I visited the joint purchasing office for the public postal, school-book and medical-supply depots. Cartons there are still stacked on pallets by hand, and absence from back injuries is rising. The office will tender for a floor-mounted, four-axis palletizing robot arm. Plan for 400 a year across all its members.

**Work**
- Payload is 25 kg at the tool flange, gripper included.
- The tool's axis must reach 1,550 mm from the robot's centre at every flange height from 400 to 1,000 mm.
- It turns 160° to each side at 175°/s, and the tool turns at 300°/s.
- Cartons must stay level within 0.5° and land within 1 mm of the taught place.
- A starter gripper comes with it, for closed, smooth cartons up to 4 kg at full speed. Their tops measure at least 300 x 350 mm, and a corner may stand 10 mm high. Depots will buy heavier grippers separately.

**Site**
- Two shifts, 0 to 40 °C, with much cardboard dust.
- Supplies are 400 V three-phase and air at 5 bar. The control cabinet is a separate lot.
- The floor plates exist: eight M16 anchors, at 243 mm one way and 184 mm the other from the centre, in all combinations.
- The tool face must be ISO 9409-1-80-6-M8, so that grippers can be tendered openly.
- The robot must pass a 1,100 mm doorway, and weigh at most 350 kg for the mezzanine floors.

**Safety and upkeep**
- ISO 10218-1 applies. If the power fails, arm and carton must stay up, and staff must be able to free one axis at a time with the drives off.
- Depot fitters must be able to renew a cable without unbolting the robot from the floor.

**Price**
Price carries most of the marks. We need to offer the arm, without cabinet, at about €17,000.

**Design reasoning**

## What the arm must hold and swing

1. **Loads.** I budget 80 kg carried at the elbow, payload included. With the lower arm leaning 70° forward, its lever is 725 x sin 70° = 681 mm, so the shoulder holds 80 x 9.81 x 0.681 = 535 N m. The forearm's drive holds about 40 kg at 785 mm, or 308 N m. At 175°/s and full reach the load feels 3.05² x 1.84 = 17 m/s² outward.

2. **Arm lengths.** The shoulder stands 200 mm ahead of the waist axis and 565 mm up. The lower arm is 725 mm, the forearm 785 mm, and the tool's axis lies 170 mm beyond the wrist pivot. The greatest reach is 200 + 681 + 785 + 170 = 1,836 mm. The worst required height is 1,000 mm, where the limit on the angle between the arms leaves 1,727 mm.

## Keeping motors off the arm

3. **Forearm driven from the shoulder.** A motor and reducer at the elbow would add 22 kg there. That is 147 N m more, which takes the shoulder to 682 of its 764 N m rating. I put both drives on the shoulder line instead. One turns the lower arm; the other turns a 360 mm crank whose rod moves the forearm's tail.

4. **Rod force sets the crank.** At full reach the drive's peak pulls the rod with 1,960 / (0.36 x cos 70°) = 15.9 kN. The rod's foot bearing carries 44 kN static, a factor of 2.8. A 250 mm crank would bring 22.9 kN and a factor of 1.9.

5. **Level by links.** A fifth servo at the wrist would need its own reducer, brake and amplifier, which the price argues against. Two parallelograms joined by a rocker at the elbow hold the tool level instead. Their smallest levers over the travel are 119 mm (lower loop) and 67 mm (upper loop). A 0.1 mm length error in each tilts the tool 0.05° + 0.09°, so the pivot bores of links, rocker, both arms, wrist bracket and turret get a position tolerance of 0.1 mm.

6. **Link loads.** Wrist and payload weigh on the levelling with 38 x 9.81 x 0.17 = 63 N m. With swing and braking I allow 200 N m: 3.0 kN in the front link and 1.7 kN in the rear one. Each eye takes two 6205 bearings, and the four pins are alike.

## Turning with cables through the middle

7. **Waist.** An in-line motor would block the centre, where eleven lines must rise. A hollow 34:1 cycloidal reducer leaves room for a tube of 42 mm bore, and the motor stands beside it behind a 3:1 gear pair. Backlash of 0.12 mm at the 84 mm wheel radius, ahead of the reducer, moves the tool 0.08 mm. After the reducer it would be 2.6 mm and break the 1 mm target. Tilt while lifting and swinging is estimated at 3,050 N m, against the bearings' 3,920.

8. **Torque and speed.** Reducer efficiency is taken as 0.82, and the two shoulder reducers limit their peak to 1,960 N m.

| Axis | Ratio | Rated / peak, N m | Need, N m | Motor speed |
|---|---|---|---|---|
| Waist | 102 | 644 / 1,840 | 1,840 gives full swing in about 0.3 s at 180 kg m² | 2,975 rpm at 175°/s |
| Lower arm | 121 | 764 / 1,960 | 535 held; 930 moving, estimated | 2,723 rpm at 135°/s |
| Forearm | 121 | 764 / 1,960 | 308 held; 518 moving, estimated | 2,924 rpm at 145°/s |
| Tool | 57 | 112 / 332 | about 57, for a 25 kg, 600 x 400 mm carton in 0.1 s | 2,850 rpm at 300°/s |

   The motors run to 3,000 rpm. The first three are the same 2 kW type and both shoulder reducers are alike, which serves the price and the spares shelf.

9. **Doorway.** Each shoulder motor ends 180 + 70 + 205 = 455 mm from the middle, 910 mm in all. The 70 mm is the adapter that holds motor and seal.

## Castings and overruns

10. **Materials.** Base is cast iron; turret, crank, links and rocker are ductile iron. Lower arm, forearm and wrist bracket are A356, because every kilogram there loads the shoulder. The arms are hollow, with 8 and 7 mm walls. Four hundred a year pays for patterns and cores. A die could not form these closed hollows without cores either.

11. **Stops.** An overrun of axis 2 or 3 brings up to 235 J. A 50 x 40 mm polyurethane buffer takes it in 15 mm at 31 kN. Two more buffers limit the angle between the arms, one at each end. At the waist, a 40 mm mild-steel pin meets buffers at ±162.4°. In a full-speed crash of ½ x 180 x 3.05² = 840 J it bends and is renewed.

## Holding cartons and holding still

12. **Gripper.** A 4 kg carton at full swing needs 2 x 4 x (9.81 + 17/0.5) = 350 N, with a safety factor of 2 and friction of 0.5. Four 42 mm cups at 0.85 bar give 470 N. They span 250 x 300 mm, and each slides 12 mm on a spring to meet a raised corner. Vacuum reaches the turning flange through a ring with two PTFE seals, so no hose winds round the tool.

13. **Power failure.** Each motor has a spring-applied brake; at the shoulder it holds 10 x 121 = 1,210 N m. The ejector's supply valve is open without current. Releasing a brake takes two buttons held together.

14. **Cables.** The bundle lies in one free turn in the base, 1.3 m between grips, so 160° twists it about 123° a metre. A 146 x 66 mm hand hole reaches it with the robot bolted down. Outside the elbow, four lines make a 310 mm free loop.

15. **Bought parts.** Motors, reducers, eighteen bearings, seals, buffers, ejector, cups, connectors and screws.

## Making

- **Large castings:** sand cast, then bored and drilled. Machined faces stand proud of the skin, and walls have draft. The A356 arms and bracket are aged to T6.
- **Links and rocker:** sand cast with draft both ways from a middle parting.
- **Pins, shafts, spacers, caps, tool flange:** turned from bar. The flange's seal track is ground and hard-chromed.
- **Waist gears:** hobbed from pre-hardened 42CrMo4, so no later quench distorts them.
- **Box, covers, harness bracket:** laser cut, folded where needed.
- **Vacuum plate:** cut flat and anodised.

## Assembly and service

1. Fit buffers to base and turret. Bolt the waist reducer and its wheel into the turret, and add the stop pin.
2. Lower the turret on the base, bolt it from below, and fit the cable tube, then the waist motor.
3. Join lower arm and crank on their common bearing and lower them between the cheeks. Push in reducers, adapters and motors from outside.
4. Fit drive rod, forearm and elbow shaft.
5. Hang on the bench-built wrist, then rocker, front link and rear link.
6. Add gripper, harness, connector box and covers. Grease, and pin each axis to its zero.

A shoulder motor comes out with its input gear. Its brake comes out too, so the arm must first be propped or slung. Each motor's power cable comes out with its own socket.

## Check against the brief

- **25 kg payload:** met at rest (535 of 764 N m); motion to be tested.
- **Reach 1,550 mm:** met, 1,727 mm at the worst height.
- **Turn and speeds:** ±160° is met, as the buffers act only at ±162.4°. At 175°/s the waist motor runs at 2,975 rpm, just under its limit of 3,000 and above its rated 2,500, so full speed under load is to be tested. The tool's 300°/s is met: it takes 2,850 of 3,000 rpm, and about 57 of the 112 N m rated.
- **Level 0.5°:** to be tested. The toleranced bores give about 0.14° with 0.1 mm of error in each loop, and 0.27° if all their errors add up. On the lower arm's 725 mm the general tolerance of ±0.8 mm could add 0.4° and miss the target, so its shoulder and elbow bores are held to each other within the same 0.1 mm as the other pivots; their ±0.05 mm makes up only 0.02° of the 0.27°.
- **Landing within 1 mm:** to be tested. At peak torque and full reach the crank gives an estimated 0.56 mm along the rod, whose lever on the forearm is then 360 x cos 70° = 123 mm. That is 0.56 x 785 / 123 = 3.6 mm at the wrist, so the arm must settle before it places. The reducers' lost motion comes on top, at full reach 0.5 mm for each arcminute at the waist and 0.2 mm at each shoulder reducer; their orders must set a limit for it.
- **Gripper, 4 kg:** 470 N against 350 in a steady swing. While the waist also speeds up or brakes in 0.3 s, the safety factor falls to about 1.9, so with this gripper the cabinet's controller must take at least 0.5 s, which its tender must ask for. Then 17 m/s² outward and 11.2 sideways make 20.4, and the factor is 470 / (4 x (9.81 + 20.4/0.5)) = 2.3; to be tested on real cartons, also while the arm lifts or reaches out during the swing. It can't carry the full payload.
- **Doorway:** met, 910 mm.
- **Mass 350 kg:** met. The pieces add up to an estimated 297 kg, of which the wide turret alone takes 69.
- **Floor face:** met, with eight 18 mm holes for M16 at 243 and 184 mm, in all combinations.
- **Tool face:** met for the six M8, the 50 mm recess, the pin and the outside. The air seals run on 105 mm instead of the standard's 100, where a gripper that centres outside wouldn't fit, so the flange ends in a 100 mm collar below the air ring. It takes a gripper's rim up to 10 mm deep. It also lowers the tool face by 10 mm, which costs 4 mm of reach at the worst height.
- **Power failure:** met for the arm, which the brakes hold with 1,210 N m against 535 at the shoulder. Missed for the carton, which stays up only while the air lasts; after that a check valve just slows the loss of vacuum. The air line needs a tank with its own check valve ahead of the robot, to feed the ejector until staff have taken the carton down, and a valve that vents it before repairs. Its pressure sinks as it empties, but a carton that hangs still needs only 2 x 4 x 9.81 = 78 of the 470 N; the volume is to be worked out from the ejector's consumption and the lowest pressure that still gives 78 N.
- **Release by hand:** met with the drives off, but missed in a full power cut, as it needs 24 V from the cabinet. The cabinet's tender must ask for a battery that feeds the release buttons, so that a trapped person can be freed then too. With its brake freed, a shoulder axis lets the arm sink, so the manual has staff prop or sling the arm before they press the buttons.
- **ISO 10218-1:** to be tested together with the cabinet; stops, brakes and hand release prepare for it.
- **Supplies:** 400 V is met for the three 2 kW motors; the tool motor's order doesn't name its voltage yet, and must ask for 400 V too. The ejector is rated at the full 5 bar, which leaves nothing for losses in the tube and the tank's check valve, so its vacuum is to be tested on site air.
- **Two shifts, dust and temperature:** pivots are sealed and cups filtered; to be tested. For two shifts, the motors' mean torque over a working cycle and the life of bearings, reducers and twisted cables are still to be worked out.
- **Cable renewal:** the hand hole gives access with the robot bolted down. To be tested, as a new cable must be threaded through the waist beside ten others.
- **€17,000:** not costed; quotes for 400 a year must be added up before the arm is offered. Levelling links, shared motors and reducers, like pins and sand castings serve it.

Other trade-offs: the controller must limit the angle between the arms, and an overrun stresses the lower arm to an estimated 150 MPa and the crank to 210. Sand-cast A356-T6 yields at about 165 MPa, which is too close for an estimate, and the crank's grade of ductile iron isn't chosen yet. Both stresses must be worked out in detail before release, the crank's grade chosen to suit, and the arm's walls thickened if its stress comes too near the yield point.

The model that follows has neither the air tank nor the cabinet's battery, and the slower ramp is still to be set in the cabinet's controller. The arm's release waits for all three, as they keep people from harm.

design.py (build123d, millimetres) builds the pieces and their assembly, and ends with product, the parts list, where each made piece names the folder of its shop programs. Its other words: bodies: what moves as one, the first standing still; joins: how the copies of a body hold; joints: a tree, each at 0 in the pose drawn; stops: copies that meet at the end of a range; loops: pins that close a linkage; couples: gears, screws, belts and cables; springs: their two ends; cables: drawn only; order: each copy with the way it comes from, and how far; show: about six seconds of the product at work; stands: false if it is held, hung or bolted down; mounted: what a wall, door or bench holds; yearly: how many are made in a year; spec: the ratings, loads, sizes and flows of such a product; drives: what moves each axis; tools: tool points with their payload; unit: two parts of one bought reducer or screw; tolerances: datums, sizes and fits that matter, by piece. Part 1 of 6:

FILE: design.py
import math
from bisect import bisect
from functools import cache
from itertools import accumulate

from build123d import *


# ---------------------------------------------------------------- axes and links
# The links are drawn in side view: X ahead or along the link, Y up, Z toward the side that carries the levelling links.
SHOULDER_X, SHOULDER_Z = 200, 565
LOWER_ARM, FOREARM, CRANK = 725, 785, 360
WRIST_REACH = 170  # wrist pivot to axis 4
REAR_PIN, FRONT_PIN = (-200, 108), (168, 152)  # short sides of the two levelling parallelograms
TOOL_TURN = 22
ELBOW_Z = SHOULDER_Z + LOWER_ARM
WRIST_X = SHOULDER_X + FOREARM
TOOL_X = WRIST_X + WRIST_REACH
DRAFT = 1.5
EDGE_BREAK = 0.5  # round the machined faces of castings
PLAYS = {40: 0.02, 120: 0.05, 400: 0.1}  # off the diameter of a pilot, up to that size
GEAR_PLAY = 0.02  # off the pilots that centre a motor's gear in its mesh
PIVOT_ZONE = 0.1  # the position of a pivot's bore: it keeps the parallelograms' opposite sides equal, and the flange level
SEAT_FIT, JOURNAL_FIT = 0.025, 0.02  # the middle of N7 and of m6, for pressed bearing rings
CAP_TIGHT, RING_TIGHT, DOWEL_TIGHT = 0.07, 0.04, 0.015  # over the nominal diameter of what is pressed in
CLEAR = {3: 3.4, 4: 4.5, 5: 5.5, 6: 6.6, 8: 9, 10: 11}  # screw: clearance hole
HEAD = {3: 5.5, 4: 7, 5: 8.5, 6: 10, 8: 13, 10: 16}  # ISO 4762 heads
SINK = {5: 9.5, 6: 11, 8: 14, 10: 18}  # counterbores
CONE = {5: 11.2, 10: 22.4}  # countersinks for ISO 10642
KEY_AF = {3: 2.5, 4: 3, 5: 4, 6: 5, 8: 6, 10: 8}
TUBE_SCREW_IN, COVER_SCREW_IN, WAIST_SCREW_IN, OUTPUT_SCREW_IN, ADAPTER_SCREW_IN, HAND_SCREW_IN = 11, 10, 20, 30, 10, 12.5  # how far they enter blind threads
RING_CORD, RING_GROOVE = 2, (2.65, 1.55)  # O-rings: width and depth of the groove
RING_STRETCH, RING_LEAD, SEAL_LEAD, LEAD_ANGLE = 1.02, 2, 1, 30  # the lead-ins that O-rings and lip seals pass: their lengths, and their angle to the axis
GREASE_PLUG, GREASE_SPARE, GREASE_WAY = (8, 1, 8), 3, 5  # DIN 906: thread, pitch, length; thread under its tip; bore of a passage
DRIVE_DOWEL = (8, 10)  # it clocks a reducer's output: diameter, depth of each of its two holes
SHIM_T = 1  # DIN 988, chosen in steps of 0.1 at assembly
PITCH = {3: 0.5, 4: 0.7, 5: 0.8, 6: 1, 8: 1.25, 10: 1.5, 16: 2}

# ---------------------------------------------------------------- base
DRUM_R, DRUM_TOP_R, DRUM_LOW, DRUM_TOP = 264, 254, 4, 120
COLLAR_R, COLLAR_LOW, COLLAR_TOP = 175, 143, 172
BASE_WALL = 7
BASE_HALF, FOOT_SIDE, FOOT_T, FOOT_DRAFT, GUSSET_T, GUSSET_BLEND = 280, 125, 18, 3, 9, 18
ANCHOR_D, ANCHOR_AT = 18, (243, 184)  # for M16 anchors
RIB_ANGLES = [side * (23 + 15 * k) for k in range(8) for side in (1, -1)]
NOTCH_X, NOTCH_HALF, NOTCH_FLOOR, NOTCH_BLEND, FOOT_BLEND = 178, 54, 26, 9, 6
DUCT_X, DUCT_HALF, DUCT_PAD = -286, 146, (120, 128)  # pad for the box: half width, top
DUCT_WINDOW, DUCT_WALL, DUCT_LIP = (150, 56, 68), 14, 4  # the window: width, height, centre height
BOX_SCREWS = [(y, z) for y in (-105, 105) for z in (38, 98)]
DECK_LOW, DECK_R, CARRIER_SEAT = 148, 100, 168
DECK_TAPER_R = 126  # the deck's thick middle runs out this far, to where the ribs are deep
COVER_Z, COVER_R, COVER_T, COVER_BOSS = 12, 252, 1.52, (238, 4, 45)  # floor cover and its screws
# A bay on the far side has a hand hole, through which the harness is inspected and renewed with the robot bolted down
SERVICE_BAY, SERVICE_WINDOW, SERVICE_Z, SERVICE_COVER = (98, 268, 112), (146, 66), 62, (180, 86)  # the bay: half width, face, top
SERVICE_SCREWS = [(x, y) for x in (-81, 81) for y in (-34, 34)]
STOP_R, STOP_BLOCK, STOP_Z = 210, (-201, 44, 46, 188), 170  # stop pin's circle; block: x, length, width, top
STOP_FACE = STOP_BLOCK[2] / 2 + (STOP_BLOCK[3] - STOP_Z) * math.tan(math.radians(DRAFT))
STOP_RIB = (14, 110, 100)  # under the block: thickness, half length, lowest height
BUFFER_D, BUFFER_H, BUFFER_THREAD, BUFFER_STUD = 30, 20, 8, 13
COLLAR_PADS, COLLAR_PAD_R, COLLAR_PAD_W, COLLAR_PAD_Z = (225, 348), 183, 20, 158  # the first holds the waist's grease inlet

# ---------------------------------------------------------------- waist drive
WAIST_SEAT, WAIST_FLANGE_D, WAIST_FLANGE_T, WAIST_BODY_D, WAIST_CARRIER_D = 211, 322, 25, 262, 200
WAIST_CASE_BOLTS, WAIST_CARRIER_BOLTS = (148, 16, 11.25), (80, 12, 0)  # radius, count, first angle
WAIST_RATIO = 34
NECK_WALL, NECK_FLANGE, NECK_BOSS = 8, 14, (22, 32)  # bosses for the case's screws: width, height
NECK_FEED = 14  # a bevel between the neck's flange and wall, through which the bosses are fed
MODULE, WHEEL_TEETH, PINION_TEETH, BACKLASH = 2, 84, 28, 0.04  # off each gear's teeth
WHEEL_Z, WHEEL_W, WHEEL_BOLTS, WHEEL_PILOT = 258, 16, (38, 6, 0), (90, 2)
PINION_Z, PINION_W, PINION_L, PINION_HUB_D, PINION_WASHER = 256, 20, 44, 44, (30, 4)
GEAR_CENTRES = MODULE * (WHEEL_TEETH + PINION_TEETH) / 2
WAIST_MOTOR_ANGLE, WAIST_MOTOR_Z = 120, 306
WAIST_MOTOR_AT = (GEAR_CENTRES * math.cos(math.radians(WAIST_MOTOR_ANGLE)), GEAR_CENTRES * math.sin(math.radians(WAIST_MOTOR_ANGLE)))
MOTOR_PAD_HALF, MOTOR_SCREW_IN = 66, 13
WHEEL_BEARING, WHEEL_BEARING_Z = (60, 78, 10), 282  # its outer ring slides in the turret
TUBE_D, TUBE_BORE, TUBE_FLANGE_D, TUBE_FLANGE_T, TUBE_TOP, TUBE_BOLTS = 50, 42, 82, 5, 314, (34, 4, 45)
TUBE_RING_Z = 182
TUBE_SEAL = (50, 80, 8)  # wider than the bearing, so that its seat and the motor's pilot are bored from one side
TUBE_SEAL_Z, TUBE_BOSS_R = WAIST_MOTOR_Z - SEAL_LEAD - TUBE_SEAL[2], 46
# Grease goes in through the base and the carrier, rises through the reducer and the gears, and comes out on the deck.
WAIST_PLUG = (12, 1.5, 10)  # its passage is too long for a smaller drill
WAIST_GREASE_IN, WAIST_GREASE_RING, GREASE_OUT = (WAIST_CARRIER_BOLTS[0], 1, COLLAR_PADS[0]), 8, (20, 150)
GREASE_LEVEL = 283  # the outlet's boss reaches down to it, so that air stays under the deck and warm grease can expand
GREASE_RING_D = WAIST_GREASE_RING + 2 * RING_CORD + 1  # the recess of the O-ring between base and carrier
WAIST_DOWEL, WAIST_SLOT_L = (WAIST_CARRIER_BOLTS[0], 1, 45), 10  # the dowel stands in a radial slot of the base, so that the pilot alone centres the carrier

# ---------------------------------------------------------------- harness
HARNESS_RING, HARNESS_CORE = [8, 6, 8, 6, 8, 6, 6, 8, 6], {-2.6: 3, 1.6: 5}  # diameters round the bundle; place and diameter in its middle
ARM_CABLES = {-4: 8, -13: 6, 13: 6, 5: 5}  # lane: diameter
GROMMET_D, GROMMET_LIP_D, GROMMET_L, GROMMET_LIP = 46, 52, 12, 3
GROMMET_RECESS_D, GROMMET_RECESS_L = GROMMET_LIP_D + 2, 2.5  # a plate squeezes the lip into it
GROMMET_TIGHT, GROMMET_GRIP = 0.6, 0.4  # over its hole, and under each cable
GROMMET_PLATE, GROMMET_SCREWS = (84, 60, 40), [(-35, 0), (35, 0)]  # length, width, hole
BUSH_L, BUSH_LIP, BUSH_BORE = 10, 2, 36
# P-clips: bundle, width, band, lining, both legs, hole, from the bundle to the screw and to the legs' end, the lining's straight run and its arc
BUNDLE_CLIP = dict(d=28, width=15, band=1, liner=1.8, legs=2.2, hole=6.4, reach=19, end=26.5, run=10.08, arc=304)
PAIR_CLIP = dict(d=14, width=12, band=0.8, liner=1.5, legs=1.8, hole=5.3, reach=14, end=20, run=6.48, arc=292)
WRIST_CLIP = dict(PAIR_CLIP, d=16, reach=14.5, end=20.5, run=7, arc=294)
CLIP_BEND, CLIP_RIM, CLIP_LIP = 1.5, 1.2, 0.8
CLIP_SCREW_IN, CHEEK_CLIP_Z, DECK_CLIP = 9, 452, (-125, -10)
BRACKET_X = BUNDLE_CLIP["d"] / 2 + BUNDLE_CLIP["liner"] + BUNDLE_CLIP["band"]  # the face that carries the clip on the waist's axis
BRACKET_FOOT, BRACKET_Y, BRACKET_FLAG, BRACKET_H, BRACKET_CLIP_Z = 46, (24, 70), (-4, 12), 28, 20
BRACKET_SCREWS = [(34, y) for y in (38, 60)]
BRACKET_BOLTS = [(-x, -y) for x, y in BRACKET_SCREWS]  # the bracket stands behind the tube, on the near side
EARTH_AT, DECK_BOSS_D, EARTH_SCREW_IN, TOOTHED_T = (-4, -90), 20, 9.5, 0.7

# ---------------------------------------------------------------- turret
NECK_R, DISC_R, DISC_LOW, DISC_TOP, DECK_T = 173, 183, 255, 300, 10
NEAR_CHEEK, FAR_CHEEK = (134, 158), (-112, -136)  # inner and outer faces
FLOOR_LOW, FLOOR_TOP, CHEEK_REAR = 312, 328, 40
CHEEK_TOE, CHEEK_NOSE = (286, FLOOR_LOW), (372, 672)
BOSS_R, BOSS_FACE, CASE_SEAT, BOSS_BORE_D = 138, 180, 152, 232
LIFT_HOLE, LIFT_D, LUG_R = (337, 648), 22, 30
CHEEK_RECESS = (196, 366, 122, 42, 15)  # x, height, length, width, depth
CHIN_HALF, CHIN_LOW, POCKET_WALL = 54, 256, 8
FOOTING_REAR, FOOTING = CHEEK_REAR + 22, [(470, -178), (414, -204)]  # the steps outside the far cheek: top, outer face
NEAR_STEP, FAR_STEP = (252, 392, 96), (235, 386, -82)  # inside the cheeks: rear, top, inner face
CROSS_WALL, FLOOR_T = 10, 10
# The top edges of the two cross walls: height, side. The lower arm's heel passes over the rear one
REAR_WALL = [(420, NEAR_CHEEK[0] + 1), (408, 104, 60), (360, 40, 40), (360, -20, 40), (432, FAR_CHEEK[0] - 1)]
FRONT_WALL = [(376, NEAR_STEP[2] + 1), (376, -20, 90), (384, -70, 20), (FAR_STEP[1] - 1, FAR_STEP[2] - 1)]
STOP_PIN_D, STOP_PIN_LOW, STOP_SOCKET, STOP_SCREW_IN = 40, 150, 52, 21
# An overrun at full speed brings up to 235 J. An axis buffer (2 kN/mm) takes that in 15 of its 40 mm, at 31 kN
AXIS_BUFFER_D, AXIS_BUFFER_H, AXIS_BUFFER_THREAD, AXIS_BUFFER_STUD = 50, 40, 10, 16
ANVIL_HALF, BUFFER_BLOCK_T = 26, 28  # the faces that meet the buffers, and the blocks on the cheeks that carry them
# Each stop: the axis's angle there, and its anvil on arm or crank (a direction, how far out along it, how far to its left)
ARM_STOPS, ARM_STOP_Z = [(-31, 0, 150, 70), (71, 161, 150, 20)], -82
CRANK_STOPS, CRANK_STOP_Z = [(-26, 180, 160, 62), (66, 336, 121, 0)], 104
# A pin through two reamed holes sets each axis to its zero
ZERO_D, WAIST_ZERO, ARM_ZERO, CRANK_ZERO, ZERO_EAR = 8, (-200, 0), (62, 139), (-148, 0), (215, 229)

# ---------------------------------------------------------------- shoulder drives
CASE_D, CASE_FLANGE_D, CASE_FLANGE_T, OUTPUT_D, OUTPUT_FACE = 190, 222, 18, 160, 106
CASE_SCREW_IN, FACE_RINGS = 12, (145, 105)  # O-rings outside and inside the output's screws
CASE_BOLTS, OUTPUT_BOLTS = (103, 16, 11.25), (64, 9, 0)
ARM_BOLTS = (*OUTPUT_BOLTS[:2], -90)
# Grease goes in through the hub of arm or crank and a passage in the reducer's output, and comes out on the adapter
OUTPUT_GREASE, OUTPUT_DOWEL, FAR_OUTPUT_TURN = 100, 260, 40  # angles on the output, and how the far one is turned
SHOULDER_RATIO = 121
ADAPTER_R, ADAPTER_T, ADAPTER_BOSS_R, ADAPTER_L, ADAPTER_WALL, ADAPTER_SPIGOT = 136, 12, 100, 70, 22, 16
ADAPTER_SIDE, ADAPTER_RING_Z, ADAPTER_PLAY = 9, -6, 0.25  # the spigot's bore centres it on the reducer's flange; its outside only seals
ADAPTER_BOLTS = (127, 8, 22.5)
GREASE_Z, GREASE_ANGLE = 32, 130  # both outlets lie 70 over the axis, which fills the reducers to nine tenths
INPUT_SEAL, INPUT_SEAL_LIP_D, INPUT_TIP = (40, 55, 7), 48, -26
# Servo frames: square, corner, length, flange, pilot and its length, bolt circle's radius, bolt, shaft and its length, key (w, h, l), the shaft's end thread, sockets' threads
BIG = dict(square=130, corner=13, length=205, flange=27, pilot=110, pilot_l=5, bolt_r=72.5, bolt=8, shaft=22, out=48, key=(6, 6, 32), end=(8, 19), plugs=(23, 17))
SMALL = dict(square=80, corner=6, length=142, flange=12, pilot=70, pilot_l=3, bolt_r=45, bolt=5, shaft=19, out=35, key=(6, 6, 22), end=(6, 16), plugs=(17, 12))
SHAFT_COLLAR = 3  # how far the shoulder of a motor's shaft stands out; gears are drawn against it
SOCKET_L, PLUG_ON, PLUG_L = 12, 9, 25  # threaded sockets on the motors, and how far a plug goes on

# ---------------------------------------------------------------- link pivots
EYE_W, EYE_LIP, EYE_LIP_D, EYE_GAP = 42, 3, 44, 2
LINK_BEARING = (25, 52, 15)  # 6205-2RS
# At full reach the drive rod carries 2.8 kN at rest and 15.9 kN at axis 3's peak. Its foot has a self-aligning roller bearing, its head a double row of rollers.
FOOT_BEARING, HEAD_BEARING, HEAD_LIP_D = (25, 52, 23), (25, 47, 30), 41
CRANK_PIN_PILOT, CRANK_PIN_COLLAR_D = (30, 16), 42
PIN_PILOT_D, PIN_PILOT_L, PIN_COLLAR_D = 22, 10, 31
WASHER_T, CAP_T, LINK_CAP_D, ELBOW_CAP_D = 12, 8, 66, 80
CAP_SPIGOT = EYE_W - EYE_LIP - 2 * LINK_BEARING[2]
FOOT_LIP = EYE_W - CAP_SPIGOT - FOOT_BEARING[2]
# each kind of eye: its bearing, and the thickness and bore of the lip behind it
LINK_EYE, FOOT_EYE, HEAD_EYE = (LINK_BEARING, EYE_LIP, EYE_LIP_D), (FOOT_BEARING, FOOT_LIP, EYE_LIP_D), (HEAD_BEARING, EYE_LIP, HEAD_LIP_D)
# eye radius, shank depth, shank width, bow
DRIVE_ROD, REAR_LINK, FRONT_LINK = (40, 40, 32, 0), (35, 35, 30, 40), (37, 35, 32, 0)
LINK_WEB, LINK_RIM, BOW_RUN = 8, 5, 160
EAR_FACE = 94
FRONT_LINK_Z = EAR_FACE + EYE_GAP + EYE_W / 2
ROCKER_IN = FRONT_LINK_Z + EYE_W / 2 + EYE_GAP
ROCKER_W, ROCKER_BAR, ROCKER_BAR_W, ROCKER_BOSS_R, ROCKER_HUB_R, ROCKER_HUB_L = 40, 28, 26, 32, 44, 72
ROCKER_OUT = ROCKER_IN + ROCKER_W
ROCKER_RECESS, ROCKER_BLEND, ROCKER_NOTCH = (24, 6), 45, (-50, 38.5)  # the notch lets a blade under the hub's cap: angle, radius
ROCKER_BEARING = (40, 68, 15)  # 6008-2RS
ROCKER_SPAN, ROCKER_LAND = ROCKER_HUB_L - EYE_LIP - CAP_SPIGOT - 2 * ROCKER_BEARING[2], 14

# ---------------------------------------------------------------- crank and lower arm
CRANK_R, CRANK_OUT, CRANK_RIM, CRANK_IN, CRANK_WALL, HUB_R, HUB_FACE = 138, 106, 88, 62, 8, 88, 110
CRANK_BEARING, CRANK_BEARING_Z = (60, 95, 18), 64  # 6012-2RS
CRANK_HOLE_R, CRANK_FLOAT, WAVE_SPRING = 41, 3.6, (83, 94.4, 0.9)  # the bearing's outer ring slides in the crank, against the spring
# The lever is a cored box, which sinks toward the rod and bows under its buffer
LEVER_ROOT, LEVER_BELLY, LEVER_END_R = (-50, -39, 46), (-268, -72), 35  # the root: x, and its two edges
LEVER_OUTER, LEVER_INNER = [(-205, CRANK_OUT), (-345, 72)], [(-68, 68), (-96, 60), (-195, 60), (-285, 27)]  # the knees of its two faces
LEVER_ROOM, LEVER_HOLES, LEVER_HOLE_D = (-80, -336), [(-122, -6), (-308, -22)], 20  # the hollow's ends, and the holes that its core leaves
CRANK_PIN_FACE = EYE_W / 2 + EYE_GAP
ARM_WALL, STUB_BORE_D = 8, 40
# along the arm, front, rear, far side, near side, fullness
LOWER_ROWS = [(-106, -106, 106, -94, 54, 8), (30, -102, 100, -94, 54, 8), (130, -80, 70, -98, 53, 8), (210, -75, 68, -101, 55, 8), (310, -72, 63, -102, 57, 8),
              (400, -72, 62, -102, 65, 8), (510, -72, 68, -103, 86, 8), (620, -63, 67, -98, 97, 8), (705, -58, 59, -96, 97, 8), (783, -58, 58, -96, 97, 8)]
LEG_SLOT, LEG_SLOT_TOP = (-54, 20), 58
ROD_RELIEF = (104, 72, 20)  # behind the slot, for the drive rod: along the arm, toward the rear, half width
ARM_PORT, CRANK_PORT = (107, -76), (76, 78)  # grease inlets: radius and side
ARM_ZERO_FACE, CRANK_BOSS, RIM_BOSS = -106, 66, (135, 1, 70)
ARM_CHEEK = (174, 56.5)  # a flat on the near side, round the shoulder: its edge along the arm, and its face
ARM_WINDOW = (416, 176, 50)  # middle, length, width
FORK_HALF, SCOOP_AT, SCOOP_LEAN = 69, 540, 38
ARM_GROMMET, ARM_CLIP = (470, 14, -107), (595, 6, -124, 0)  # on the far side: along the arm, toward the rear, face, and the clip's lean
GROMMET_PAD = (3, 10)  # its rim round the plate, and its height
# Two buffers keep the parallelogram from folding: one on the crank, which meets a pad on the arm, and one on the arm, which the drive rod meets
CRANK_PAD, FOLD_ANGLE, ROD_STOP = (262, 66, 60), 66, (262, 60, 0)
ROD_STOP_D = AXIS_BUFFER_D + 8  # its seat leaves the buffer room to bulge
ELBOW_BOSS_R, ELBOW_NEAR, ELBOW_FAR = 46, 136, 110
# the hub, the stub's shoulder and the elbow's two bosses: radius, root, face, place along the arm
ARM_BOSSES = [(HUB_R + 1, -80, -HUB_FACE, 0), (37, 45, CRANK_BEARING_Z, 0),
              (ELBOW_BOSS_R + 1, 75, ELBOW_NEAR, LOWER_ARM), (ELBOW_BOSS_R - 2, -75, -ELBOW_FAR, LOWER_ARM)]

# ---------------------------------------------------------------- elbow and wrist pivots
ELBOW_BEARING, ELBOW_CUP, ELBOW_CUP_Z, ELBOW_LIP_D = (40, 68, 19), 14.5, 82, 60  # 32008
ELBOW_CAGE_ROOM = 4  # the cage of a 32008 stands out behind its cup, and the seal keeps this far off
ELBOW_SEAL, FORK_SEAL, ELBOW_HUB_HALF, SPACER_D = (52, 68, 8), (45, ELBOW_LIP_D, 7), 64, 47
FORK_SEAL_Z, FORK_SEAL_LIP_D = ELBOW_CUP_Z - ELBOW_CAGE_ROOM - FORK_SEAL[2], 54
ELBOW_CONE_Z = ELBOW_CUP_Z + ELBOW_BEARING[2]
ELBOW_SHAFT_END = ROCKER_IN + ROCKER_HUB_L - CAP_SPIGOT
WRIST_BEARING, WRIST_CUP, WRIST_CUP_Z, WRIST_LIP_D = (30, 55, 17), 13, 39, 49  # 32006
WRIST_SEAL, NOSE_HALF, NOSE_R = (40, 55, 7), 66, 39
WRIST_CONE_Z, WRIST_LAND = WRIST_CUP_Z + WRIST_BEARING[2], 26
WRIST_HEAD_D, WRIST_HEAD_T, WRIST_SPACER_D = 52, 4, 36  # the shaft's head lies flush in the near plate, and leaves a seam there
# A set screw in the far plate keeps bush and shaft from turning in the bracket, and seats them on the side that carries the load
WRIST_SET_SCREW, WRIST_SET_AT = (8, 20), (235, -82)  # thread and length; angle and side

# ---------------------------------------------------------------- forearm
# from the elbow, underside, crown, far side, near side, fullness below and above
FORE_ROWS = [(-188, 32, 118, -47, 47, (7, 3)), (-85, 36, 130, -49, 49, (7, 3)), (-10, 35, 140, -51, 51, (7, 3)), (110, 26, 142, -52, 52, (7, 3)),
             (250, 18, 135, -52, 52, (7, 3)),
             (430, 3, 114, -52, 52, (7, 3)), (600, -16, 87, -51, 51, (7, 3)), (730, -34, 61, -51, 51, (7, 3)), (FOREARM + 44, -44, 47, -51, 51, (7, 3))]
FORE_WALL = 7
NOSE_ROOM = (24, 34)  # the hollow wraps round the wrist's barrel, and ends so far short of its axis, above and below
FORE_SLOTS = [(64, 86, -2, 146), (476, 49, -5, 116), (674, 20, -6, 112)]  # x, y, lean, length
FORE_SLOT_W, FORE_SLOT_RIM = 38, 48.5  # from this side on, the slots' rims are bevelled
TAIL_HALF, TAIL_GAP, TAIL_R, TAIL_TOP, TAIL_UNDER, TAIL_FACE = 54, 31, 48, 55, 44, 56
ELBOW_BLOCK_HALF, ELBOW_GAP, ELBOW_BARREL_R, ELBOW_RUN_OUT = 61, 44, 29, (188, 272, 42)  # the run-out: start, end, half width there
TAIL_PIN_D, TAIL_HEAD_D, TAIL_SCREW_Z, TAIL_GROOVE = 25, 38, -43, (9, 1.5)
FORE_CLIPS = [(160, 40, ARM_CLIP[2], -5), (368, 21, -62, -5), (576, 0, -62, -5)]  # screws of the harness's clips on the far side, and their lean
NOSE_PORT, NOSE_SINK = (55, 28, 42), 4  # grease for the wrist's pivot: angle, side, radius; the plug lies under the sloping skin

# ---------------------------------------------------------------- wrist, from its pivot
PLATE_IN, PLATE_OUT, LOBE_R, EAR_R, EAR_BOSS_IN = 72, 92, 43, 38, 58
WRIST_BOSSES = [(27, PLATE_OUT - 1, EAR_FACE, *FRONT_PIN), (31, 1 - PLATE_OUT, -EAR_FACE, 0, 0)]  # under the link's pin and the bush: radius, root, face, place
BUSH_END = EAR_FACE + SHIM_T + WRIST_HEAD_T
WRIST_FLOOR, WRIST_UNDER, WRIST_SEAT, WRIST_ROOF = -92, -108, -124, -104
WRIST_RING_R, WRIST_NOSE_R, HAND_PAD_R = 84, 89, 55
HAND_CASE_D, HAND_FLANGE_D, HAND_FLANGE_T, HAND_SPIGOT, HAND_OUTPUT_D, HAND_OUTPUT_Z = 120, 145, 8, 3, 100, -24
HAND_CASE_BOLTS, HAND_OUTPUT_BOLTS = (66.5, 12, 15), (40, 6, 30)  # the dowel takes the first place on the output
HAND_RATIO = 57
FLANGE_D, FLANGE_T, FLANGE_LIP, FLANGE_COLLAR = 122, 26, 12, (100, 10)  # the collar centres grippers from outside: diameter, length
ISO_BOLTS, ISO_PILOT_D, ISO_PILOT_L, ISO_RECESS, ISO_PIN = (40, 6, 0), 50, 6, 23.5, (40, 1, 30)  # ISO 9409-1-80-6-M8
FLANGE_Z = ELBOW_Z + WRIST_SEAT + HAND_OUTPUT_Z - FLANGE_T
WRIST_CLIP_AT = (62, -27, -112, 0)  # on the far plate
# A ring under the reducer leads the vacuum into the turning flange. It holds two PTFE rotary seals and a felt wiper, which run on the flange's
# ground and hard-chromed track. Heights count from the flange's face
AIR_TRACK_D, AIR_PLAY, AIR_RELIEF, AIR_TRACK_TOP = 105, 0.5, 0.5, 31  # the track is relieved round the holes that the seals pass
AIR_GROOVE, AIR_WIPER_Z, AIR_SEALS_Z, AIR_CHANNEL = (2.2, 2.45), 12, (15.5, 26), (19.5, 23.5)  # the grooves: width and depth, and their lower edges
AIR_SEAL, AIR_SEAL_CORD = (2, 1), 1.78  # width and thickness of the PTFE ring, and the O-ring behind it
AIR_RING_LOW, AIR_RING_FLANGE, AIR_RING_SINK = 11, 32, 5.5
AIR_RING_TOP = FLANGE_T - HAND_OUTPUT_Z - HAND_FLANGE_T
AIR_PORT, FLANGE_PORT, AIR_WAY = (120, sum(AIR_CHANNEL) / 2), (15, sum(AIR_CHANNEL) / 2), 3.5  # angle and height
HAND_ZERO = (90, 35, 3)  # the zero pin's hole: angle, height, diameter
AIR_FLAT, AIR_SEAT_D = FLANGE_D / 2 - 0.4, 14  # the spot face of the fitting

# ---------------------------------------------------------------- vacuum tool
SPACER_L, SPACER_ROOM, SPACER_NECK = 30, (40, 8), (24, 14, 12)  # its vacuum chamber: diameter, floor; its neck: diameter, length, bore
EJECTOR_AT, EJECTOR, EJECTOR_SCREWS, EJECTOR_SCREW_IN = (133, -86), (70, 36, 18), [(-27, -10), (27, -10)], 12  # outside the far plate
EJECTOR_AIR, EJECTOR_PLUG, EJECTOR_VACUUM, EJECTOR_PLUG_D = -25, -5, -14, 8  # its ports, along it
TOOL_PLATE, TOOL_PLATE_T, PLATE_BOLTS = (232, 286), 4.76, (53, 6, 30)
PLATE_SCREW_IN = 11.5
CUPS_AT = [(x, y) for x in (-104, 104) for y in (-129, 129)]
# Each cup hangs on a level compensator: a stem that slides in a threaded guide, against a spring inside it. Heights count from the plate's underside
STEM_D, STEM_BODY_D, STEM_UP, STEM_DOWN, STEM_STROKE, SLEEVE_L = 5, 10, 52, 19, 12, 11
GUIDE_THREAD, GUIDE_L, GUIDE_TIP, GUIDE_NUT = (10, 1), 30, (8.5, 7), (13, 4)  # the tip: diameter, length; the nut: across flats, height
GUIDE_BORE, GUIDE_LAND, STEM_SHOULDER, STEM_SPRING = 7, 4, 5, (0.5, 6.6, 11, 28)  # the spring: wire, outside, coils, free length
STEM_SPRING_L = GUIDE_L - GUIDE_LAND - STEM_SHOULDER
STEM_NECK, STEM_BARB, STEM_BORE, STEM_BORE_TOP, STEM_PORT_Z, NECK_PORT_Z, CUP_FILTER_T = (6.5, 6), (10, 4), 4, -14.5, -15.5, -5, 1
CUP_D, CUP_H, CUP_NECK_D = 42, 24, 20
TOOL_PLATE_Z = FLANGE_Z - SPACER_L - TOOL_PLATE_T

# ---------------------------------------------------------------- connector box
SHEET, FLOOR_SHEET, BEND_R = 1.9, 1.21, 2
BOX_PLAN = [(DUCT_X, 90), (DUCT_X, 162), (DUCT_X - 58, 220), (-450, 220)]  # one half, outside
BOX_DECK, BOX_H = 10, 116
GASKET_W, GASKET_T, GASKET_GAP = 14, 3, 2  # foam under the lid: width, thickness, and the room that the posts leave it
POST_D = 10
BOX_POSTS = [(x, side * y) for x, y in ((BOX_PLAN[3][0] + 7, BOX_PLAN[3][1] - 7), (DUCT_X - 7, 150)) for side in (1, -1)]
LID_SLOTS, LID_SLOT_X = [(-118, 50), (-28, 70), (56, 70), (124, 38)], DUCT_X - 8
SOCKETS = {"signal": (-166, 25), "encoder": (-80, 25), "air": (150, 14), "earth": (-46, 6)}  # y, thread
POWER_SOCKET_D, POWER_SOCKETS_Y = 17, (52, 86, -16, 18)  # one for each axis, so that a motor's cable comes out with its own socket
SOCKET_Z, BUTTON_D, BUTTON_Z, BUTTONS_Y = 76, 12, 106, (66, 86, 106, 126, 176)  # the fifth button enables the others
BOARD, BOARD_AT, BOARD_HOLES, BOARD_LIFT = (100, 130, 1.6), (-385, -135), [(x, y) for x in (-45, 45) for y in (-60, 60)], 10
AXIS_PLUGS, INLET_PLUG, ENCODER_PLUG, TOOL_PLUG = [(x, 33) for x in (-27, -9, 9, 27)], (-12, -31), (0, 55), (42, -34)  # on the board
BUTTON_PLUGS = [(x + 1, y - 46) for x, y in AXIS_PLUGS] + [(41, 10)]
CELL_AT, CELL_PEGS = (-2, -53), [(-23.25, 6), (23.25, -6)]  # the cell holder and its two pegs


# ================================================================ helpers
def circle_of(bolts):
    """The places of a bolt circle (radius, count, first angle)."""
    r, count, first = bolts
    return [(r * math.cos(math.radians(first + 360 * k / count)), r * math.sin(math.radians(first + 360 * k / count))) for k in range(count)]


def pilot(d):
    """The diameter of a spigot or shaft that slides into that bore."""
    return d - next(play for size, play in PLAYS.items() if d <= size)


def clip_middle(clip):
    """How far the cables' middle lies over the face that carries the clip."""
    return clip["d"] / 2 + clip["liner"] + clip["band"]


def seat_of(bearing):
    return bearing[1] - SEAT_FIT


def journal_of(bearing):
    return bearing[0] + JOURNAL_FIT


def outline(points):
    """A face through (x, y) or (x, y, corner radius)."""
    with BuildSketch() as sketch:
        turn = sum(a[0] * b[1] - b[0] * a[1] for a, b in zip(points, points[1:] + points[:1]))
        Polygon(*[p[:2] for p in points[::1 if turn > 0 else -1]], align=None)
        for p in points:
            if len(p) > 2 and p[2]:
                fillet(sketch.vertices().sort_by_distance((p[0], p[1], 0))[0], p[2])
    return sketch.sketch


def slot_face(length, width, x=0, y=0, angle=0):
    with BuildSketch() as sketch:
        with Locations((x, y)):
            SlotOverall(length, width, rotation=angle)
    return sketch.sketch


def block_face(x0, x1, y0, y1, r=0):
    return outline([(x0, y0, r), (x1, y0, r), (x1, y1, r), (x0, y1, r)])


def centred_face(length, width, r=0):
    return block_face(-length / 2, length / 2, -width / 2, width / 2, r)


def prism(face, z0, z1, draft=DRAFT, edge=0, at=Plane.XY):
    """The face, at its size on z0, drawn to z1 with draft; edge rounds the far rim."""
    with BuildPart() as part:
        extrude(face.moved(Pos(0, 0, z0)), amount=abs(z1 - z0), dir=(0, 0, math.copysign(1, z1 - z0)), taper=draft)
        if edge:
            fillet(part.faces().sort_by(Axis.Z)[-1 if z1 > z0 else 0].edges(), edge)
    return at.location * part.part


def both_ways(face, half, draft=DRAFT, edge=0, mid=0):
    """A prism with draft to both sides of its parting."""
    return prism(face, mid, mid + half, draft, edge) + prism(face, mid, mid - half, draft, edge)


def chamfered(profile):
    """A turned profile (r, z) or (r, z, chamfer), with its chamfers drawn out."""
    points = []
    for before, p, after in zip(profile[-1:] + profile[:-1], profile, profile[1:] + profile[:1]):
        if len(p) == 2:
            points.append(p)
            continue
        for q in (before, after):
            run = math.dist(p[:2], q[:2])
            points.append((p[0] + (q[0] - p[0]) * p[2] / run, p[1] + (q[1] - p[1]) * p[2] / run))
    return points


def half_section(profile):
    return Plane.XZ * outline(chamfered(profile))


def round_body(points, x=0, y=0):
    """A cast body of revolution about Z through (r, z) or (r, z, corner radius)."""
    with BuildPart() as part:
        revolve(Plane.XZ * outline(points), Axis.Z)
    return Pos(x, y) * part.part


def boss(r, z0, z1, x=0, y=0, edge=0, draft=DRAFT):
    """A round boss of radius r at z0, with draft toward z1."""
    return round_body([(0, z0), (r, z0), (r - abs(z1 - z0) * math.tan(math.radians(draft)), z1, edge), (0, z1)], x, y)


def barrel(r, z0, z1, x=0, y=0, mid=0, edge=0):
    """A round boss across the parting at mid."""
    slope = math.tan(math.radians(DRAFT))
    return round_body([(0, z0), (r - abs(z0 - mid) * slope, z0, edge), (r, mid), (r - abs(z1 - mid) * slope, z1, edge), (0, z1)], x, y)


def bores(d, z0, z1, places=((0, 0),), at=Plane.XY):
    """Cylinders from z0 to z1, one at each place."""
    return [Solid.make_cylinder(d / 2, abs(z1 - z0), Plane((x, y, min(z0, z1)))).moved(at.location) for x, y in places]


def lead_in(d, z, way, places=((0, 0),), size=0.5, at=Plane.XY):
    """The chamfer at the mouth of a bore that runs from z along way."""
    return [Solid.make_cone(d / 2 + size, d / 2 - size, 2 * size, Plane((x, y, z), z_dir=(0, 0, way))).moved(at.location) for x, y in places]


def drafted(r, run):
    """What is left of a cast radius after that run of draft."""
    return r - run * math.tan(math.radians(DRAFT))


def land(face, z, way, at=Plane.XY):
    """A machined face at the height z that looks along way: its outline, and its normal."""
    return face.face().outer_wire().moved(at.location * Pos(0, 0, z)), at.z_dir * way


def round_land(r, z, way, x=0, y=0, at=Plane.XY):
    return land(Face(Wire.make_circle(r, Plane((x, y, 0)))), z, way, at)


def boss_land(r, z0, z1, x=0, y=0):
    return round_land(drafted(r, abs(z1 - z0)), z1, math.copysign(1, z1 - z0), x, y)


def edge_breaks(lands):
    """The chamfers round machined faces."""
    rings = []
    for rim, normal in lands:
        at = Plane(rim @ 0, z_dir=Face(rim).normal_at())
        wide, up = Face(at.to_local_coords(rim).offset_2d(EDGE_BREAK)), EDGE_BREAK * at.z_dir.dot(normal)
        rings.append(prism(wide, -1.5 * up, up, 0, at=at) - prism(wide, -2 * up, 2 * up, 45, at=at))
    return rings


def lead_r(d, length):
    """The radius at the mouth of a lead-in for rubber."""
    return d / 2 + length * math.tan(math.radians(LEAD_ANGLE))


def seal_lead_in(d, z, way, length=RING_LEAD, places=((0, 0),), at=Plane.XY):
    """The long chamfer of a bore that an O-ring or a lip seal enters."""
    return [Solid.make_cone(lead_r(d, length), lead_r(d, -1), length + 1, Plane((x, y, z), z_dir=(0, 0, way))).moved(at.location) for x, y in places]


def grease_port(mouth, depth, plug=GREASE_PLUG):
    """The thread of a grease plug, drilled on to that depth behind the plane of its mouth."""
    d, pitch, length = plug
    core, thread = (d - pitch) / 2, -length - GREASE_SPARE
    return [mouth.location * round_body([(0, 1), (d / 2, 1), (d / 2, thread), (core, thread), (core, -depth), (0, -depth - core * math.tan(math.radians(31)))])]


def tap_depth(d, engaged):
    """How deep the thread and the tap drill go under a screw that enters so far."""
    return engaged + 2 * PITCH[d], engaged + 4 * PITCH[d]


def tapped(d, z, way, engaged, places=((0, 0),), at=Plane.XY):
    """Blind threads from the face z along way, with the tap drill's hole and point under them."""
    thread, drilled = tap_depth(d, engaged)
    core = (d - PITCH[d]) / 2
    hole = round_body([(0, 0), (d / 2, 0), (d / 2, thread), (core, thread), (core, drilled), (0, drilled + core * math.tan(math.radians(20)))])
    return [hole.moved(at.location * Plane((x, y, z), z_dir=(0, 0, way)).location) for x, y in places]


def section(x, y0, y1, z0, z1, n, slope):
    """The outline across X at x. n: how full it is at y0 and at y1 (2 an ellipse, 8 nearly square). Both halves lean in from z = 0 by slope, the draft."""
    y, half, edges = (y0 + y1) / 2, (y1 - y0) / 2, []
    for high in (z1, z0):
        lean = min(slope * abs(high), 0.6 * half)
        fine = []
        for k in range(201):
            t = k * math.pi / 200
            power = 2 / n[k < 100]
            rise = abs(math.sin(t)) ** power if 0 < k < 200 else 0
            fine.append(Vector(x, y + (half - lean * rise) * math.copysign(abs(math.cos(t)) ** power, math.cos(t)), high * rise))
        run = [0, *accumulate((b - a).length for a, b in zip(fine, fine[1:]))]
        spots = [(bisect(run, s := run[-1] * k / 20) - 1, s) for k in range(1, 20)]
        points = [fine[0], *(fine[i] + (fine[i + 1] - fine[i]) * ((s - run[i]) / (run[i + 1] - run[i])) for i, s in spots), fine[-1]]
        ways = [Vector(0, -lean, way * high).normalized() * (run[-1] / 20) for way in (1, -1)]
        edges.append(Edge.make_spline(points, ways, parameters=list(range(21)), scale=False))
    return Wire(edges)


def rounded(row, depth):
    """Rows that close an end over depth as a barrel about Z, which narrows at its tip for draft."""
    x, y0, y1, z0, z1, *n = row
    y = (y0 + y1) / 2
    return [(x + depth * (1 - math.sqrt(1 - f * f)), y + (y0 - y) * f, y + (y1 - y) * f, z0 * (1 - (1 - f) ** 4 * 0.5), z1 * (1 - (1 - f) ** 4 * 0.5), *n)
            for f in (0.12, 0.2, 0.3, 0.4, 0.5, 0.6, 0.7, 0.8, 0.87, 0.93, 0.97, 0.99, 1)]


def even(rows, count=40):
    """Rows at even steps, on curves that pass through the given ones and never overshoot them."""
    steps = [math.hypot(b[0] - a[0], max(abs(v - u) for u, v in zip(a[1:5], b[1:5]))) for a, b in zip(rows, rows[1:])]
    rates = [[(v - u) / h for u, v in zip(a, b)] for a, b, h in zip(rows, rows[1:], steps)]
    slopes = [rates[0], *([2 * p * q / (p + q) if p * q > 0 else 0 for p, q in zip(a, b)] for a, b in zip(rates, rates[1:])), rates[-1]]
    out = []
    for i in range(count):
        s, k = i * sum(steps) / (count - 1), 0
        while k < len(steps) - 1 and s > steps[k]:
            s, k = s - steps[k], k + 1
        t, h = s / steps[k], steps[k]
        out.append([(1 + 2 * t) * (1 - t) ** 2 * a + t * (1 - t) ** 2 * h * p + t * t * (3 - 2 * t) * b + t * t * (t - 1) * h * q
                    for a, b, p, q in zip(rows[k], rows[k + 1], slopes[k], slopes[k + 1])])
    return out


def body(rows, start, end, wall=0):
    """A smooth solid along X through rows (x, y0, y1, z0, z1, n), its ends closed over the depths start and end. With wall: the room inside."""
    rows = [(r[0], r[1] + wall, r[2] - wall, r[3] + wall, r[4] - wall, *(r[5] if isinstance(r[5], tuple) else (r[5], r[5]))) for r in rows]
    first, last = (rows[0][0] + wall, *rows[0][1:]), (rows[-1][0] - wall, *rows[-1][1:])
    rows = even(rounded(first, start - wall) + rows[1:-1] + rounded(last, wall - end)[::-1])
    near = [(rows[max(k - 1, 0)], rows[min(k + 1, len(rows) - 1)]) for k in range(len(rows))]
    steep = [min(math.hypot(1, max(abs(b[1] - a[1]), abs(b[2] - a[2])) / (b[0] - a[0])), 4) for a, b in near]
    return Solid.make_loft([section(*r[:5], r[5:], math.tan(math.radians(DRAFT)) * s) for r, s in zip(rows, steep)])


def cut(*tools):
    """Gathers the cutters of one feature."""
    return [solid for tool in tools for solid in (tool if isinstance(tool, list) else [tool])]


UPRIGHT = Plane(origin=(0, 0, 0), x_dir=(1, 0, 0), z_dir=(0, 1, 0))  # the floor's axes within a side view
ACROSS = Plane.YZ  # sections across X


def radial(angle, z, r=0):
    """A plane whose normal points outward at that angle and height, r from the axis."""
    return Plane((0, 0, z), x_dir=(0, 0, 1), z_dir=(math.cos(math.radians(angle)), math.sin(math.radians(angle)), 0)).offset(r)


def anvil(stop):
    """The middle of the face of arm or crank that meets a buffer, with Y toward the buffer."""
    angle, direction, out, left = stop
    return Rot(0, 0, direction) * Pos(out, left) * Rot(0, 0, 180 * (angle > 0))


def clip_pad(place, root):
    """The post of a P-clip on a link's far side, from the level root."""
    x, y, face, lean = place
    return prism(Pos(x, y) * Rot(0, 0, lean) * slot_face(34, 16, 0, 9, 90), face, root, -DRAFT)


def clip_seat(place):
    x, y, face, lean = place
    return Pos(x, y, face) * Rot(0, 0, lean - 90) * Rot(180, 0, 0)


PIN_SCREW_IN = 33


def pin_seat(x, y, face, way, through=None, size=(PIN_PILOT_D, PIN_PILOT_L)):
    """The seat of a pin: pilot bore and M10 thread, from the face along way; blind, or through to that level."""
    d, length = size
    thread = tapped(10, face, way, PIN_SCREW_IN, [(x, y)]) if through is None else bores(10, face, through, [(x, y)])
    return cut(bores(d, face, face + way * (length + 1), [(x, y)]), lead_in(d, face, way, [(x, y)]), thread)


# ================================================================ castings
FOOT_R = (2 * BASE_HALF - FOOT_SIDE) / math.sqrt(2)  # along the diagonal, to the foot's side corners
FOOT_HALF = FOOT_SIDE / math.sqrt(2)
FEET = [Rot(0, 0, 45 + 90 * k) for k in range(4)]
ANCHORS = [(sx * x, sy * y) for x, y in (ANCHOR_AT, ANCHOR_AT[::-1]) for sx in (1, -1) for sy in (1, -1)]


def base_notch(grow=0):
    return prism(block_face(NOTCH_X - grow, DRUM_R + 60, -NOTCH_HALF - grow, NOTCH_HALF + grow, 18 + grow), COLLAR_TOP, NOTCH_FLOOR - grow, 2,
                 NOTCH_BLEND + grow)


def service_bay(wall=0):
    half, face, top = SERVICE_BAY
    return prism(block_face(wall - half, half - wall, COLLAR_R, face - wall, 6 - wall / 4), DRUM_LOW + 1.5 * wall, top - wall, edge=3 - 3 * bool(wall))


SERVICE_FACE = Plane(Pos(0, SERVICE_BAY[1] - (SERVICE_Z - DRUM_LOW) * math.tan(math.radians(DRAFT)), SERVICE_Z) * Rot(DRAFT - 90, 0, 0))


def duct_pad_face():
    half, top = DUCT_PAD
    return outline([(-half - 3, DRUM_LOW), (half + 3, DRUM_LOW), (half, top, 8), (-half, top, 8)])


def sole_face(inset=0):
    """The outline of a foot, along its diagonal."""
    half, corner, tip = FOOT_HALF - inset, FOOT_R - inset * (math.sqrt(2) - 1), FOOT_R + FOOT_HALF - inset * math.sqrt(2)
    return outline([(225, -half), (corner, -half, 8 - inset), (tip, 0, 10 - inset), (corner, half, 8 - inset), (225, half)])

def gusset_blend(way):
    """The rounded corner between the drum and one side of a foot."""
    sections = []
    for z, r, half in ((DRUM_LOW, DRUM_R - 0.5, FOOT_HALF - 1.3), (DRUM_TOP - 6, DRUM_TOP_R, FOOT_HALF - 4.2)):
        corner, beyond = ((math.sqrt(r * r - y * y), way * y) for y in (half, half + GUSSET_BLEND))
        ahead, inside = corner[0] + GUSSET_BLEND, way * (half - 3)
        sections.append(Pos(0, 0, z) * outline([(ahead, inside), (ahead, corner[1]), (*corner, GUSSET_BLEND), beyond, (beyond[0], inside)]))
    return Solid.make_loft([face.wire() for face in sections], True)


def drum_ribs(wall=0):
    """The radial ribs on the shoulder of the drum; with wall, the hollows under them."""
    inner, outer = COLLAR_R + 8 + wall, DRUM_TOP_R - 4 - wall
    rib = prism(outline([(inner, wall - 12), (outer, wall - 17, 3), (outer, 17 - wall, 3), (inner, 12 - wall)]), DRUM_TOP - 5 - wall, COLLAR_LOW + 5, 4)
    rib = rib.split(Plane((DRUM_TOP_R, 0, DRUM_TOP + 9), z_dir=(math.sin(math.radians(10)), 0, math.cos(math.radians(10)))).offset(-wall), Keep.BOTTOM)
    return [Rot(0, 0, angle) * rib for angle in RIB_ANGLES]


@cache
def base_skin():
    with BuildPart() as part:
        add(round_body([(0, DRUM_LOW), (DRUM_R, DRUM_LOW), (DRUM_TOP_R, DRUM_TOP, 6), (COLLAR_R + 1, COLLAR_LOW, 4), (COLLAR_R, COLLAR_TOP), (0, COLLAR_TOP)]))
        add(drum_ribs())
        # four feet, each between two gussets
        sole = sole_face()
        slope = Plane((FOOT_R - 3, 0, FOOT_T), x_dir=(0, 1, 0), z_dir=(math.cos(math.radians(19)), 0, math.sin(math.radians(19))))
        cheeks = prism(block_face(220, FOOT_R - 2, 1 - FOOT_HALF, FOOT_HALF - 1), FOOT_T - 6, DRUM_TOP - 3).split(slope, Keep.BOTTOM)
        cheeks -= prism(block_face(DRUM_R - 4, FOOT_R + 60, GUSSET_T + 1 - FOOT_HALF, FOOT_HALF - GUSSET_T - 1, 10), DRUM_TOP, FOOT_T - 0.5, edge=FOOT_BLEND)
        with PolarLocations(0, 4, 45):
            add(prism(sole, DRUM_LOW, FOOT_T, FOOT_DRAFT, edge=3))
            add(prism(sole, DRUM_LOW, 0, FOOT_DRAFT))
            add([cheeks, gusset_blend(1), gusset_blend(-1)])
        # duct to the connector box, and the block that the stop pin meets
        add(prism(block_face(DUCT_X + 3, -150, -DUCT_HALF, DUCT_HALF, 12), DRUM_LOW, DRUM_TOP + 2, edge=5))
        add(prism(duct_pad_face(), DUCT_X, DUCT_X + 12, 0, at=ACROSS))
        add(service_bay())
        x, length, width, top = STOP_BLOCK
        add(prism(block_face(x - length / 2, x + length / 2, -width / 2, width / 2, 4), top, DRUM_TOP, -DRAFT))
        add(prism(block_face(x, 10 - COLLAR_R, 1 - width / 2, width / 2 - 1), COLLAR_TOP - 4, DRUM_TOP + 15, -DRAFT))
        with Locations([Rot(0, 0, angle) for angle in COLLAR_PADS]):
            add(prism(block_face(COLLAR_R - 5, COLLAR_PAD_R, -COLLAR_PAD_W / 2, COLLAR_PAD_W / 2, 2), COLLAR_TOP - 4, COLLAR_LOW - 6, -DRAFT))
        add(base_notch(), mode=Mode.SUBTRACT)
    return part.part


def base_mouth():
    """The open underside."""
    return boss(DRUM_R - BASE_WALL, DRUM_LOW, -30) + prism(block_face(DUCT_X + 14, -160, BASE_WALL - DUCT_HALF, DUCT_HALF - BASE_WALL, 6), DRUM_LOW, -30)


@cache
def base_room():
    """The hollow under the drum."""
    w = BASE_WALL
    with BuildPart() as room:
        add(round_body([(0, DRUM_LOW), (DRUM_R - w, DRUM_LOW), (DRUM_TOP_R - w, DRUM_TOP - w, 6), (COLLAR_R - w, COLLAR_LOW - w, 8),
                        (COLLAR_R - w - 1, COLLAR_TOP - 10, 5),
                        (DECK_TAPER_R, COLLAR_TOP - 10, 5), (DECK_R + 4, DECK_LOW), (0, DECK_LOW)]))
        add(prism(block_face(DUCT_X + 14, -160, w - DUCT_HALF, DUCT_HALF - w, 6), DRUM_LOW, DRUM_TOP + 2 - w, edge=4))
        add([base_mouth(), service_bay(w + 1), *drum_ribs(w)])
        add(base_notch(w), mode=Mode.SUBTRACT)
        # ribs from the deck to the feet, and bosses for the cover's screws
        for angles, low in (((45, 135, 225, 270, 315), 50), ((90,), SERVICE_BAY[2] - 12)):
            web = prism(outline([(DECK_R + 2, DECK_LOW + 2), (DRUM_R, low), (DRUM_R, 190), (DECK_R + 2, 190)]), -w / 2, w / 2, 0, at=Plane.XZ)
            with Locations([Rot(0, 0, angle) for angle in angles]):
                add(web, mode=Mode.SUBTRACT)
        # a rib under the stop block, and one round the grease passage
        thick, half, low = STOP_RIB
        rib = outline([(-half, DRUM_TOP - 8), (-half / 3, low, 60), (half / 3, low, 60), (half, DRUM_TOP - 8), (half, COLLAR_TOP), (-half, COLLAR_TOP)])
        add(prism(rib, STOP_BLOCK[0] - thick / 2, STOP_BLOCK[0] + thick / 2, 0, at=ACROSS), mode=Mode.SUBTRACT)
        add(Rot(0, 0, COLLAR_PADS[0]) * prism(block_face(DECK_R + 2, COLLAR_R, -11, 11), DECK_LOW + 0.5, COLLAR_TOP, 0), mode=Mode.SUBTRACT)
        with PolarLocations(COVER_BOSS[0], *COVER_BOSS[1:]):
            add(prism(block_face(-9, 30, -9, 9, 8), COVER_Z, COVER_Z + 22, 0), mode=Mode.SUBTRACT)
    return room.part


def base_openings():
    """The window to the connector box, the hand hole, and three drain notches in the rim."""
    width, height, middle = DUCT_WINDOW
    window = prism(block_face(-width / 2, width / 2, middle - height / 2, middle + height / 2, 15), DUCT_X - 10, DUCT_X + 30, 0, at=ACROSS)
    hand_hole = prism(centred_face(*SERVICE_WINDOW, 20), -BASE_WALL - 4, 4, 0, at=SERVICE_FACE)
    return [window, hand_hole, *(Rot(0, 0, angle) * prism(block_face(DRUM_R - 15, DRUM_R + 15, -5, 5), 0, DRUM_LOW + 4, 0) for angle in (-90, 0, 90))]


COLLAR_PORT, COLLAR_PORT_L = radial(COLLAR_PADS[0], COLLAR_PAD_Z, COLLAR_PAD_R + 0.25), COLLAR_PAD_R - WAIST_GREASE_IN[0] + 1
STOP_SEATS = [Plane((STOP_BLOCK[0], way * STOP_FACE, STOP_Z), z_dir=(0, way, math.tan(math.radians(DRAFT)))) for way in (1, -1)]
ZERO_L = 10  # depth of a blind hole for the zero pin


def sole_lands():
    sole, half = sole_face(DRUM_LOW * math.tan(math.radians(FOOT_DRAFT))), drafted(DUCT_HALF - BASE_WALL, DRUM_LOW)
    mouth = [Face(Wire.make_circle(drafted(DRUM_R - BASE_WALL, DRUM_LOW))), block_face(DUCT_X, 0, -half, half)]
    return [land(foot * sole - mouth, 0, -1) for foot in FEET]


def collar_land():
    return round_land(COLLAR_R, COLLAR_TOP, 1)


def stop_block_gap():
    """Here the stop block stands close to the collar's edge, and leaves no room for a cutter."""
    x, length, width, top = STOP_BLOCK
    return prism(block_face(x, x + length, -width / 2 - 5, width / 2 + 5), COLLAR_LOW, top, 0)


def dowel_slot_face():
    return slot_face(WAIST_SLOT_L, DRIVE_DOWEL[0], *circle_of(WAIST_DOWEL)[0], WAIST_DOWEL[2])


def make_base():
    with BuildPart() as part:
        add(base_skin())
        add(cut(base_room(), base_openings()), mode=Mode.SUBTRACT)
        add(cut(bores(ANCHOR_D, -1, FOOT_T + 1, ANCHORS), lead_in(ANCHOR_D, FOOT_T, -1, ANCHORS, EDGE_BREAK)), mode=Mode.SUBTRACT)
        chamfer(part.faces().group_by(Axis.Z)[0].edges(), EDGE_BREAK)
        add(edge_breaks([collar_land()])[0] - stop_block_gap(), mode=Mode.SUBTRACT)
        # seat of the waist reducer's carrier and of the cable tube
        add(cut(bores(WAIST_CARRIER_D, CARRIER_SEAT, COLLAR_TOP + 1), lead_in(WAIST_CARRIER_D, COLLAR_TOP, -1)), mode=Mode.SUBTRACT)
        add(cut(bores(TUBE_D, DECK_LOW - 1, COLLAR_TOP), bores(CLEAR[10], DECK_LOW - 1, COLLAR_TOP, circle_of(WAIST_CARRIER_BOLTS))), mode=Mode.SUBTRACT)
        add(cut(seal_lead_in(TUBE_D, DECK_LOW, 1), tapped(5, DECK_LOW, 1, TUBE_SCREW_IN, circle_of(TUBE_BOLTS)),
                tapped(5, COVER_Z, 1, COVER_SCREW_IN, circle_of(COVER_BOSS))), mode=Mode.SUBTRACT)
        add(cut(bores(5, DUCT_X - 1, DUCT_X + 20, BOX_SCREWS, ACROSS), bores(5, 1, -BASE_WALL - 2, SERVICE_SCREWS, SERVICE_FACE)), mode=Mode.SUBTRACT)
        add(cut(*[tapped(BUFFER_THREAD, 0, -1, BUFFER_STUD, at=seat) for seat in STOP_SEATS]), mode=Mode.SUBTRACT)
        add(cut(prism(dowel_slot_face(), CARRIER_SEAT - DRIVE_DOWEL[1], COLLAR_TOP, 0),
                bores(ZERO_D, STOP_BLOCK[3] - ZERO_L, STOP_BLOCK[3] + 1, [WAIST_ZERO])), mode=Mode.SUBTRACT)
        inlet = circle_of(WAIST_GREASE_IN)
        add(cut(grease_port(COLLAR_PORT, COLLAR_PORT_L, WAIST_PLUG), bores(GREASE_WAY, COLLAR_PAD_Z, COLLAR_TOP, inlet),
                bores(GREASE_RING_D, CARRIER_SEAT - RING_GROOVE[1], COLLAR_TOP, inlet)), mode=Mode.SUBTRACT)
    return part.part


SHOULDER = (SHOULDER_X, SHOULDER_Z)
LUG = (SHOULDER_X + REAR_PIN[0], SHOULDER_Z + REAR_PIN[1])
LUG_BOSS = (LUG_R, NEAR_CHEEK[1] - 1, ROCKER_OUT, *LUG)


def cheek_front(height):
    """The turret's sloping front at that height."""
    return CHEEK_TOE[0] + (height - CHEEK_TOE[1]) * (CHEEK_NOSE[0] - CHEEK_TOE[0]) / (CHEEK_NOSE[1] - CHEEK_TOE[1])


def cheek_step(rear, top):
    return outline([(rear, FLOOR_LOW), (CHEEK_TOE[0], FLOOR_LOW), (cheek_front(top), top), (rear, top, 8)])


# The middles of the four faces that carry the buffers of axes 2 and 3, with Y into their blocks
BUFFER_BLOCKS = [(Pos(*SHOULDER) * Rot(0, 0, turn - stop[0]) * anvil(stop) * Pos(0, AXIS_BUFFER_H), z)
                 for stops, turn, z in ((ARM_STOPS, 90, ARM_STOP_Z), (CRANK_STOPS, 0, CRANK_STOP_Z)) for stop in stops]
BUFFER_SEATS = [Plane(place * Pos(0, 0, z) * Rot(90, 0, 0)) for place, z in BUFFER_BLOCKS]


def from_shoulder(point):
    return SHOULDER_X + point[0], SHOULDER_Z + point[1]
